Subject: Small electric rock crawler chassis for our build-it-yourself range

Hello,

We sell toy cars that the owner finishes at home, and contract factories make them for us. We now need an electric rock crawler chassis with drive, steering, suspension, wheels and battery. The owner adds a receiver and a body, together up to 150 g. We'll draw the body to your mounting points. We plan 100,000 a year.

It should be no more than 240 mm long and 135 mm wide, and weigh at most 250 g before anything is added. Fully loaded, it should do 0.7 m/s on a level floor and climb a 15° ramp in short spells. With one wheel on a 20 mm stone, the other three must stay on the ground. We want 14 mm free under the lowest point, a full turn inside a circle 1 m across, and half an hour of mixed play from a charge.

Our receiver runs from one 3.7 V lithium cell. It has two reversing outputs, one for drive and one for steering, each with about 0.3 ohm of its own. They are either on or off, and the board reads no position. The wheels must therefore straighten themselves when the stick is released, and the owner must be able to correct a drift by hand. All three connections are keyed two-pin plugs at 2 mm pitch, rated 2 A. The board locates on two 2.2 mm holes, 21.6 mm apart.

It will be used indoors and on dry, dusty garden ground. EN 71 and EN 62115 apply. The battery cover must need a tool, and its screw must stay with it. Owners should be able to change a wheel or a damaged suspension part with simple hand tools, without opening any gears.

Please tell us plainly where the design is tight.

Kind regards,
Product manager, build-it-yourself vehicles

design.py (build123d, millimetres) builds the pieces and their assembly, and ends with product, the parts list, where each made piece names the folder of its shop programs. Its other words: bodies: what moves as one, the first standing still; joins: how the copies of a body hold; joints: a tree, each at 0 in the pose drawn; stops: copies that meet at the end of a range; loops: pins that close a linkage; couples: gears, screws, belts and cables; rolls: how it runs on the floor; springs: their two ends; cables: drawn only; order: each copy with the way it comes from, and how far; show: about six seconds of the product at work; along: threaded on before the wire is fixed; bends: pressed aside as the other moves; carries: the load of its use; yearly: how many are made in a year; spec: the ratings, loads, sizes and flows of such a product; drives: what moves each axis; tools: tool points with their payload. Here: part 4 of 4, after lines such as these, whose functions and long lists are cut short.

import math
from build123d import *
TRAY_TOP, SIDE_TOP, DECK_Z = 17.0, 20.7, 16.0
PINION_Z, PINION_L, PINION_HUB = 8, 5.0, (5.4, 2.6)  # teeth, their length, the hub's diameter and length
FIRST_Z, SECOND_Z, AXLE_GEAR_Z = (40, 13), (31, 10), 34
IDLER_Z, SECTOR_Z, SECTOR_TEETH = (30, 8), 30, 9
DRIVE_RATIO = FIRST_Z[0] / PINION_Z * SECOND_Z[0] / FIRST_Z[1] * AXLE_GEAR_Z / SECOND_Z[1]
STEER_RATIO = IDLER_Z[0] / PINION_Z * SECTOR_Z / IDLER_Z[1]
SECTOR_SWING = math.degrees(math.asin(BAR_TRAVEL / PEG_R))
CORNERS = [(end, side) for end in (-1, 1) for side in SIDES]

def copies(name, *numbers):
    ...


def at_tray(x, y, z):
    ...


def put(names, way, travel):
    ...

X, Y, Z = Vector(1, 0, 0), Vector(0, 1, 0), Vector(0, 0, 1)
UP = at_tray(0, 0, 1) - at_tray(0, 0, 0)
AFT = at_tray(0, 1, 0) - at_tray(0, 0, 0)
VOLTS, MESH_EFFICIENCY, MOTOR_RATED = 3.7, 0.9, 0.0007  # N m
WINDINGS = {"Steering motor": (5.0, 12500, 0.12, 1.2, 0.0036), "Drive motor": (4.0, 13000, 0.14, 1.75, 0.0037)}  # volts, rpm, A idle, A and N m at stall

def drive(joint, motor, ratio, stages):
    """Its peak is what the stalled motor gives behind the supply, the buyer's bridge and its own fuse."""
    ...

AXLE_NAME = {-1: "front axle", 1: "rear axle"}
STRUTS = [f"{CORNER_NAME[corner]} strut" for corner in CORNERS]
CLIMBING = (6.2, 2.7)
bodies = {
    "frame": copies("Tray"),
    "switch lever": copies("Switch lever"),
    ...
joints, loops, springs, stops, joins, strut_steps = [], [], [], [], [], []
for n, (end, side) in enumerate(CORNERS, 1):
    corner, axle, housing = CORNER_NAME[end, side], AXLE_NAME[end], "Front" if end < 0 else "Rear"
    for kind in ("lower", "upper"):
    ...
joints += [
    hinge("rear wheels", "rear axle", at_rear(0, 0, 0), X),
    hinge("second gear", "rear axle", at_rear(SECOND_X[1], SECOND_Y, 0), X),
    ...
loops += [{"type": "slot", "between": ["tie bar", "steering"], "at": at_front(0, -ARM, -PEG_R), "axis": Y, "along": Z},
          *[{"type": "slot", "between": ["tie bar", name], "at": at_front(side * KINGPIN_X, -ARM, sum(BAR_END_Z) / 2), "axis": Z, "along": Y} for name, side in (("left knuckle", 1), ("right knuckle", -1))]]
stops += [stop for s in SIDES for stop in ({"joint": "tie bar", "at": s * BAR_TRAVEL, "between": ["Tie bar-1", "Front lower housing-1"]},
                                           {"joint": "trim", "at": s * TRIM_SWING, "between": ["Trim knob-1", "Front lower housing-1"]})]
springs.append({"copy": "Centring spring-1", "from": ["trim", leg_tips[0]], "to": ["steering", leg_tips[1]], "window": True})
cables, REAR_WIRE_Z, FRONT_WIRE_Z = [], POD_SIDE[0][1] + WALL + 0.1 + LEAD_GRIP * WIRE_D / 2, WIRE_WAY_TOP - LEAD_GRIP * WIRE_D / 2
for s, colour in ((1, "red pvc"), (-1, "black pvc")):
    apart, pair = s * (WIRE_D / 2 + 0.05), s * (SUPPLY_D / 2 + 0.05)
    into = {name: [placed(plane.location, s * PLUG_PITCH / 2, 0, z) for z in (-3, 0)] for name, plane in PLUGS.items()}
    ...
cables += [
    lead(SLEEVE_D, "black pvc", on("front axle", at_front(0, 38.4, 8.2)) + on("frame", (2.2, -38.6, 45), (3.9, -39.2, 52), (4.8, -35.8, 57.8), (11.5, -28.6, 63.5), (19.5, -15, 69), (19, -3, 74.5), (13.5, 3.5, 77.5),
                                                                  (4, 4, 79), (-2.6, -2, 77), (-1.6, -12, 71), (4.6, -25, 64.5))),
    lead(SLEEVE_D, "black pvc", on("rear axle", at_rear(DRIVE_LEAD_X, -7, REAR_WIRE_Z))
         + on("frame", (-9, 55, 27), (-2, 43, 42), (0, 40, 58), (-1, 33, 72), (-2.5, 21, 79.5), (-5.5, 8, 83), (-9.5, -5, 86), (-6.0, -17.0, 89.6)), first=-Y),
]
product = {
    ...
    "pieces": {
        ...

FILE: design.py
        "Hatch insert": {"bought": "INSERT M2x3"},
        "Second gear pin": {"bought": "ISO2338 2x10"},
        "Sector pin": {"bought": "ISO2338 1.5x18"},
        "Idler pin": {"bought": "ISO2338 1.5x20"},
        "O-ring": {"bought": "ORING 6.5x1"},
    },
    "bodies": bodies,

    "joins": [*joins, ["Cell pad-1", "Tray-1", "glue"], ["Axle gear-1", "Rear shaft-1", "press"], ["Hatch insert-1", "Tray-1", "press"],
              ["Switch-1", "Switch board-1", "solder"], ["Cell socket-1", "Switch board-1", "solder"],
              ["Upper link pin-1", "Front upper housing-1", "press"], ["Upper link pin-2", "Rear upper housing-1", "press"],
              *[join for n, motor in enumerate(WINDINGS, 1) for join in ([f"Pinion-{n}", f"{motor} shaft-1", "press"], [f"{motor.split()[0]} board-1", f"{motor}-1", "solder"])],
              *[[f"Wheel driver-{n}", f"Stub axle-{n}" if n < 3 else "Rear shaft-1", "press"] for n in (1, 2, 3, 4)]],
    "joints": joints,
    "loops": loops,
    "stops": stops,
    "springs": springs,
    "bends": [["Centring spring-1", "Trim knob-1"]],
    "couples": [
        {"follows": "second gear", "drive": "rear wheels", "ratio": -AXLE_GEAR_Z / SECOND_Z[1], "between": ["Second gear-1", "Axle gear-1"]},
        {"follows": "first gear", "drive": "second gear", "ratio": -SECOND_Z[0] / FIRST_Z[1], "between": ["First gear-1", "Second gear-1"]},
        {"follows": "drive rotor", "drive": "first gear", "ratio": -FIRST_Z[0] / PINION_Z, "between": ["Pinion-2", "First gear-1"]},
        {"follows": "steering idler", "drive": "steering", "ratio": -SECTOR_Z / IDLER_Z[1], "between": ["Steering idler-1", "Steering sector-1"]},
        {"follows": "steering rotor", "drive": "steering idler", "ratio": -IDLER_Z[0] / PINION_Z, "between": ["Pinion-1", "Steering idler-1"]},
    ],
    "drives": [drive("steering", "Steering motor", STEER_RATIO, 2), drive("rear wheels", "Drive motor", DRIVE_RATIO, 3)],
    "tools": [{"on": "Tray-1", "at": at_tray(0, 0, DECK_Z), "payload_kg": 0.15}],
    "rolls": {"along": -Y, "wheels": [["front left wheel", "Tyre-1"], ["front right wheel", "Tyre-2"], ["rear wheels", "Tyre-3", "Tyre-4"]], "driven_by": "rear wheels"},
    "cables": cables,
    "order": [
        {"put": ["Tray-1"]}, put("Hatch insert-1", -UP, 8),
        {"group": "switch board", "steps": [{"put": ["Switch board-1"]}, put(["Switch-1", "Switch lever-1"], -UP, 6), put("Cell socket-1", -UP, 6)]},
        put("@switch board", -UP, 16), put(copies("Screw", 15, 16), -UP, 18), put("White plug-1", Z, 20),
        put("Cell pad-1", -UP, 20), put("Cell-1", -UP, 20), {"put": ["Cell plug-1"], "path": [5.5 * X, -12 * UP]},
        {"group": "hatch", "steps": [{"put": ["Hatch-1"]}, put("Hatch screw-1", -UP, 8)]}, put("@hatch", -UP, 10),
        # each axle is closed and run as a unit; its gears go in one by one, and roll into mesh
        {"group": "steering motor", "steps": [{"put": ["Steering motor-1", "Steering motor shaft-1"]}, put("Steering board-1", -Y, 8), put("Pinion-1", -Y, 10)]},
        {"group": "idler", "steps": [{"put": ["Steering idler-1"]}, put("Idler pin-1", -Y, 22)]},
        {"group": "sector", "steps": [{"put": ["Steering sector-1"]}, put("Centring spring-1", -Y, 10), put("Sector pin-1", -Y, 20)]},
        *[{"group": f"{name.lower()} hub", "steps": [{"put": [f"{name} knuckle-1"]}, put(f"Stub axle-{n}", -side * X, 16), put(f"Wheel driver-{n}", side * X, 8)]} for n, name, side in ((1, "Left", 1), (2, "Right", -1))],
        {"group": "front axle", "steps": [
            {"put": ["Front lower housing-1"]}, put("O-ring-1", Z, 15), put("Trim knob-1", Z, 18), put("Tie bar-1", Z, 16), put(["@left hub", "@right hub"], Z, 15),
            put("@steering motor", Z, 16), put("@sector", Z, 16), put("@idler", Z, 16), put("Front upper housing-1", Z, 22), put(copies("Screw", 1, 2, 3, 4), -Z, 14),
            put(copies("Collar screw", 5, 6), -Z, 10), put("Bumper-1", -Y, 20), put(copies("Bumper screw", 1, 2), -Z, 22)]},
        {"group": "drive motor", "steps": [{"put": ["Drive motor-1", "Drive motor shaft-1"]}, put("Drive board-1", X, 8), put("Pinion-2", X, 10)]},
        {"group": "second gear", "steps": [{"put": ["Second gear-1"]}, put("Second gear pin-1", X, 12)]},
        {"group": "rear shaft", "steps": [{"put": ["Rear shaft-1"]}, put("Axle gear-1", X, 40), put("First gear-1", -X, 60), put("Wheel driver-3", X, 8), put("Wheel driver-4", -X, 8)]},
        {"group": "rear axle", "steps": [
            {"put": ["Rear lower housing-1"]}, put("@rear shaft", Z, 16), put("@drive motor", Z, 16), put("@second gear", Z, 16),
            put("Rear upper housing-1", Z, 22), put(copies("Screw", 5, 6, 7, 8), -Z, 14)]},
        # tray and axles stand in one nest; each link is laid into both its seats, and the struts come last
        *[step for n, end, name in ((1, -1, "Front"), (2, 1, "Rear")) for step in (
            put(f"@{AXLE_NAME[end]}", end * Y, 40), {"put": copies("Upper link", 2 * n - 1, 2 * n), "path": [9.8 * UP, end * 20 * AFT, 30 * UP]}, put(f"Upper link pin-{n}", X, 16),
            put(f"{name} tower-1", UP, 20), put(f"Screw-{8 + n}", UP, 25))],
        put(copies("Lower link", 1, 2, 3, 4), -Z, 15), put(copies("Link retainer", 1, 2), -UP, 8), put(copies("Screw", 11, 12, 13, 14), -UP, 10),
        put(copies("Lower link pin", 1, 3), X, 10), put(copies("Lower link pin", 2, 4), -X, 10), *strut_steps,
        *[step for n, (end, side) in enumerate(CORNERS, 1) for step in (
            {"group": f"wheel {n}", "steps": [{"put": [f"Rim-{n}"]}, put(f"Tyre-{n}", side * X, 22)]}, put(f"@wheel {n}", side * X, 14), put(f"Collar screw-{n}", side * X, 14))],
        put(["Red plug-1", "Yellow plug-1"], Z, 20),
    ],
    "show": [
        {"move": {"rear wheels": 360}, "seconds": 1.5},
        {"move": {"steering": SECTOR_SWING - 1, "rear wheels": 480}, "seconds": 0.7},
        {"move": {"steering": 1 - SECTOR_SWING, "rear wheels": 660}, "seconds": 1.0},
        {"move": {"steering": 0, "rear wheels": 780, **dict(zip(STRUTS, (*CLIMBING, 0, 0)))}, "seconds": 0.9},
        {"move": {"rear wheels": 1060, **dict(zip(STRUTS, (0, 0, *CLIMBING)))}, "seconds": 1.3},
        {"move": {"rear wheels": 1200, **dict.fromkeys(STRUTS, 0)}, "seconds": 0.8},
    ],
    "carries": [{"on": ["Tray-1"], "newtons": 1.5}],
    "spec": {"size": [125, 215, None], "grams": 221, "volts": VOLTS},  # mass: an estimate, 210 g and the cell
}
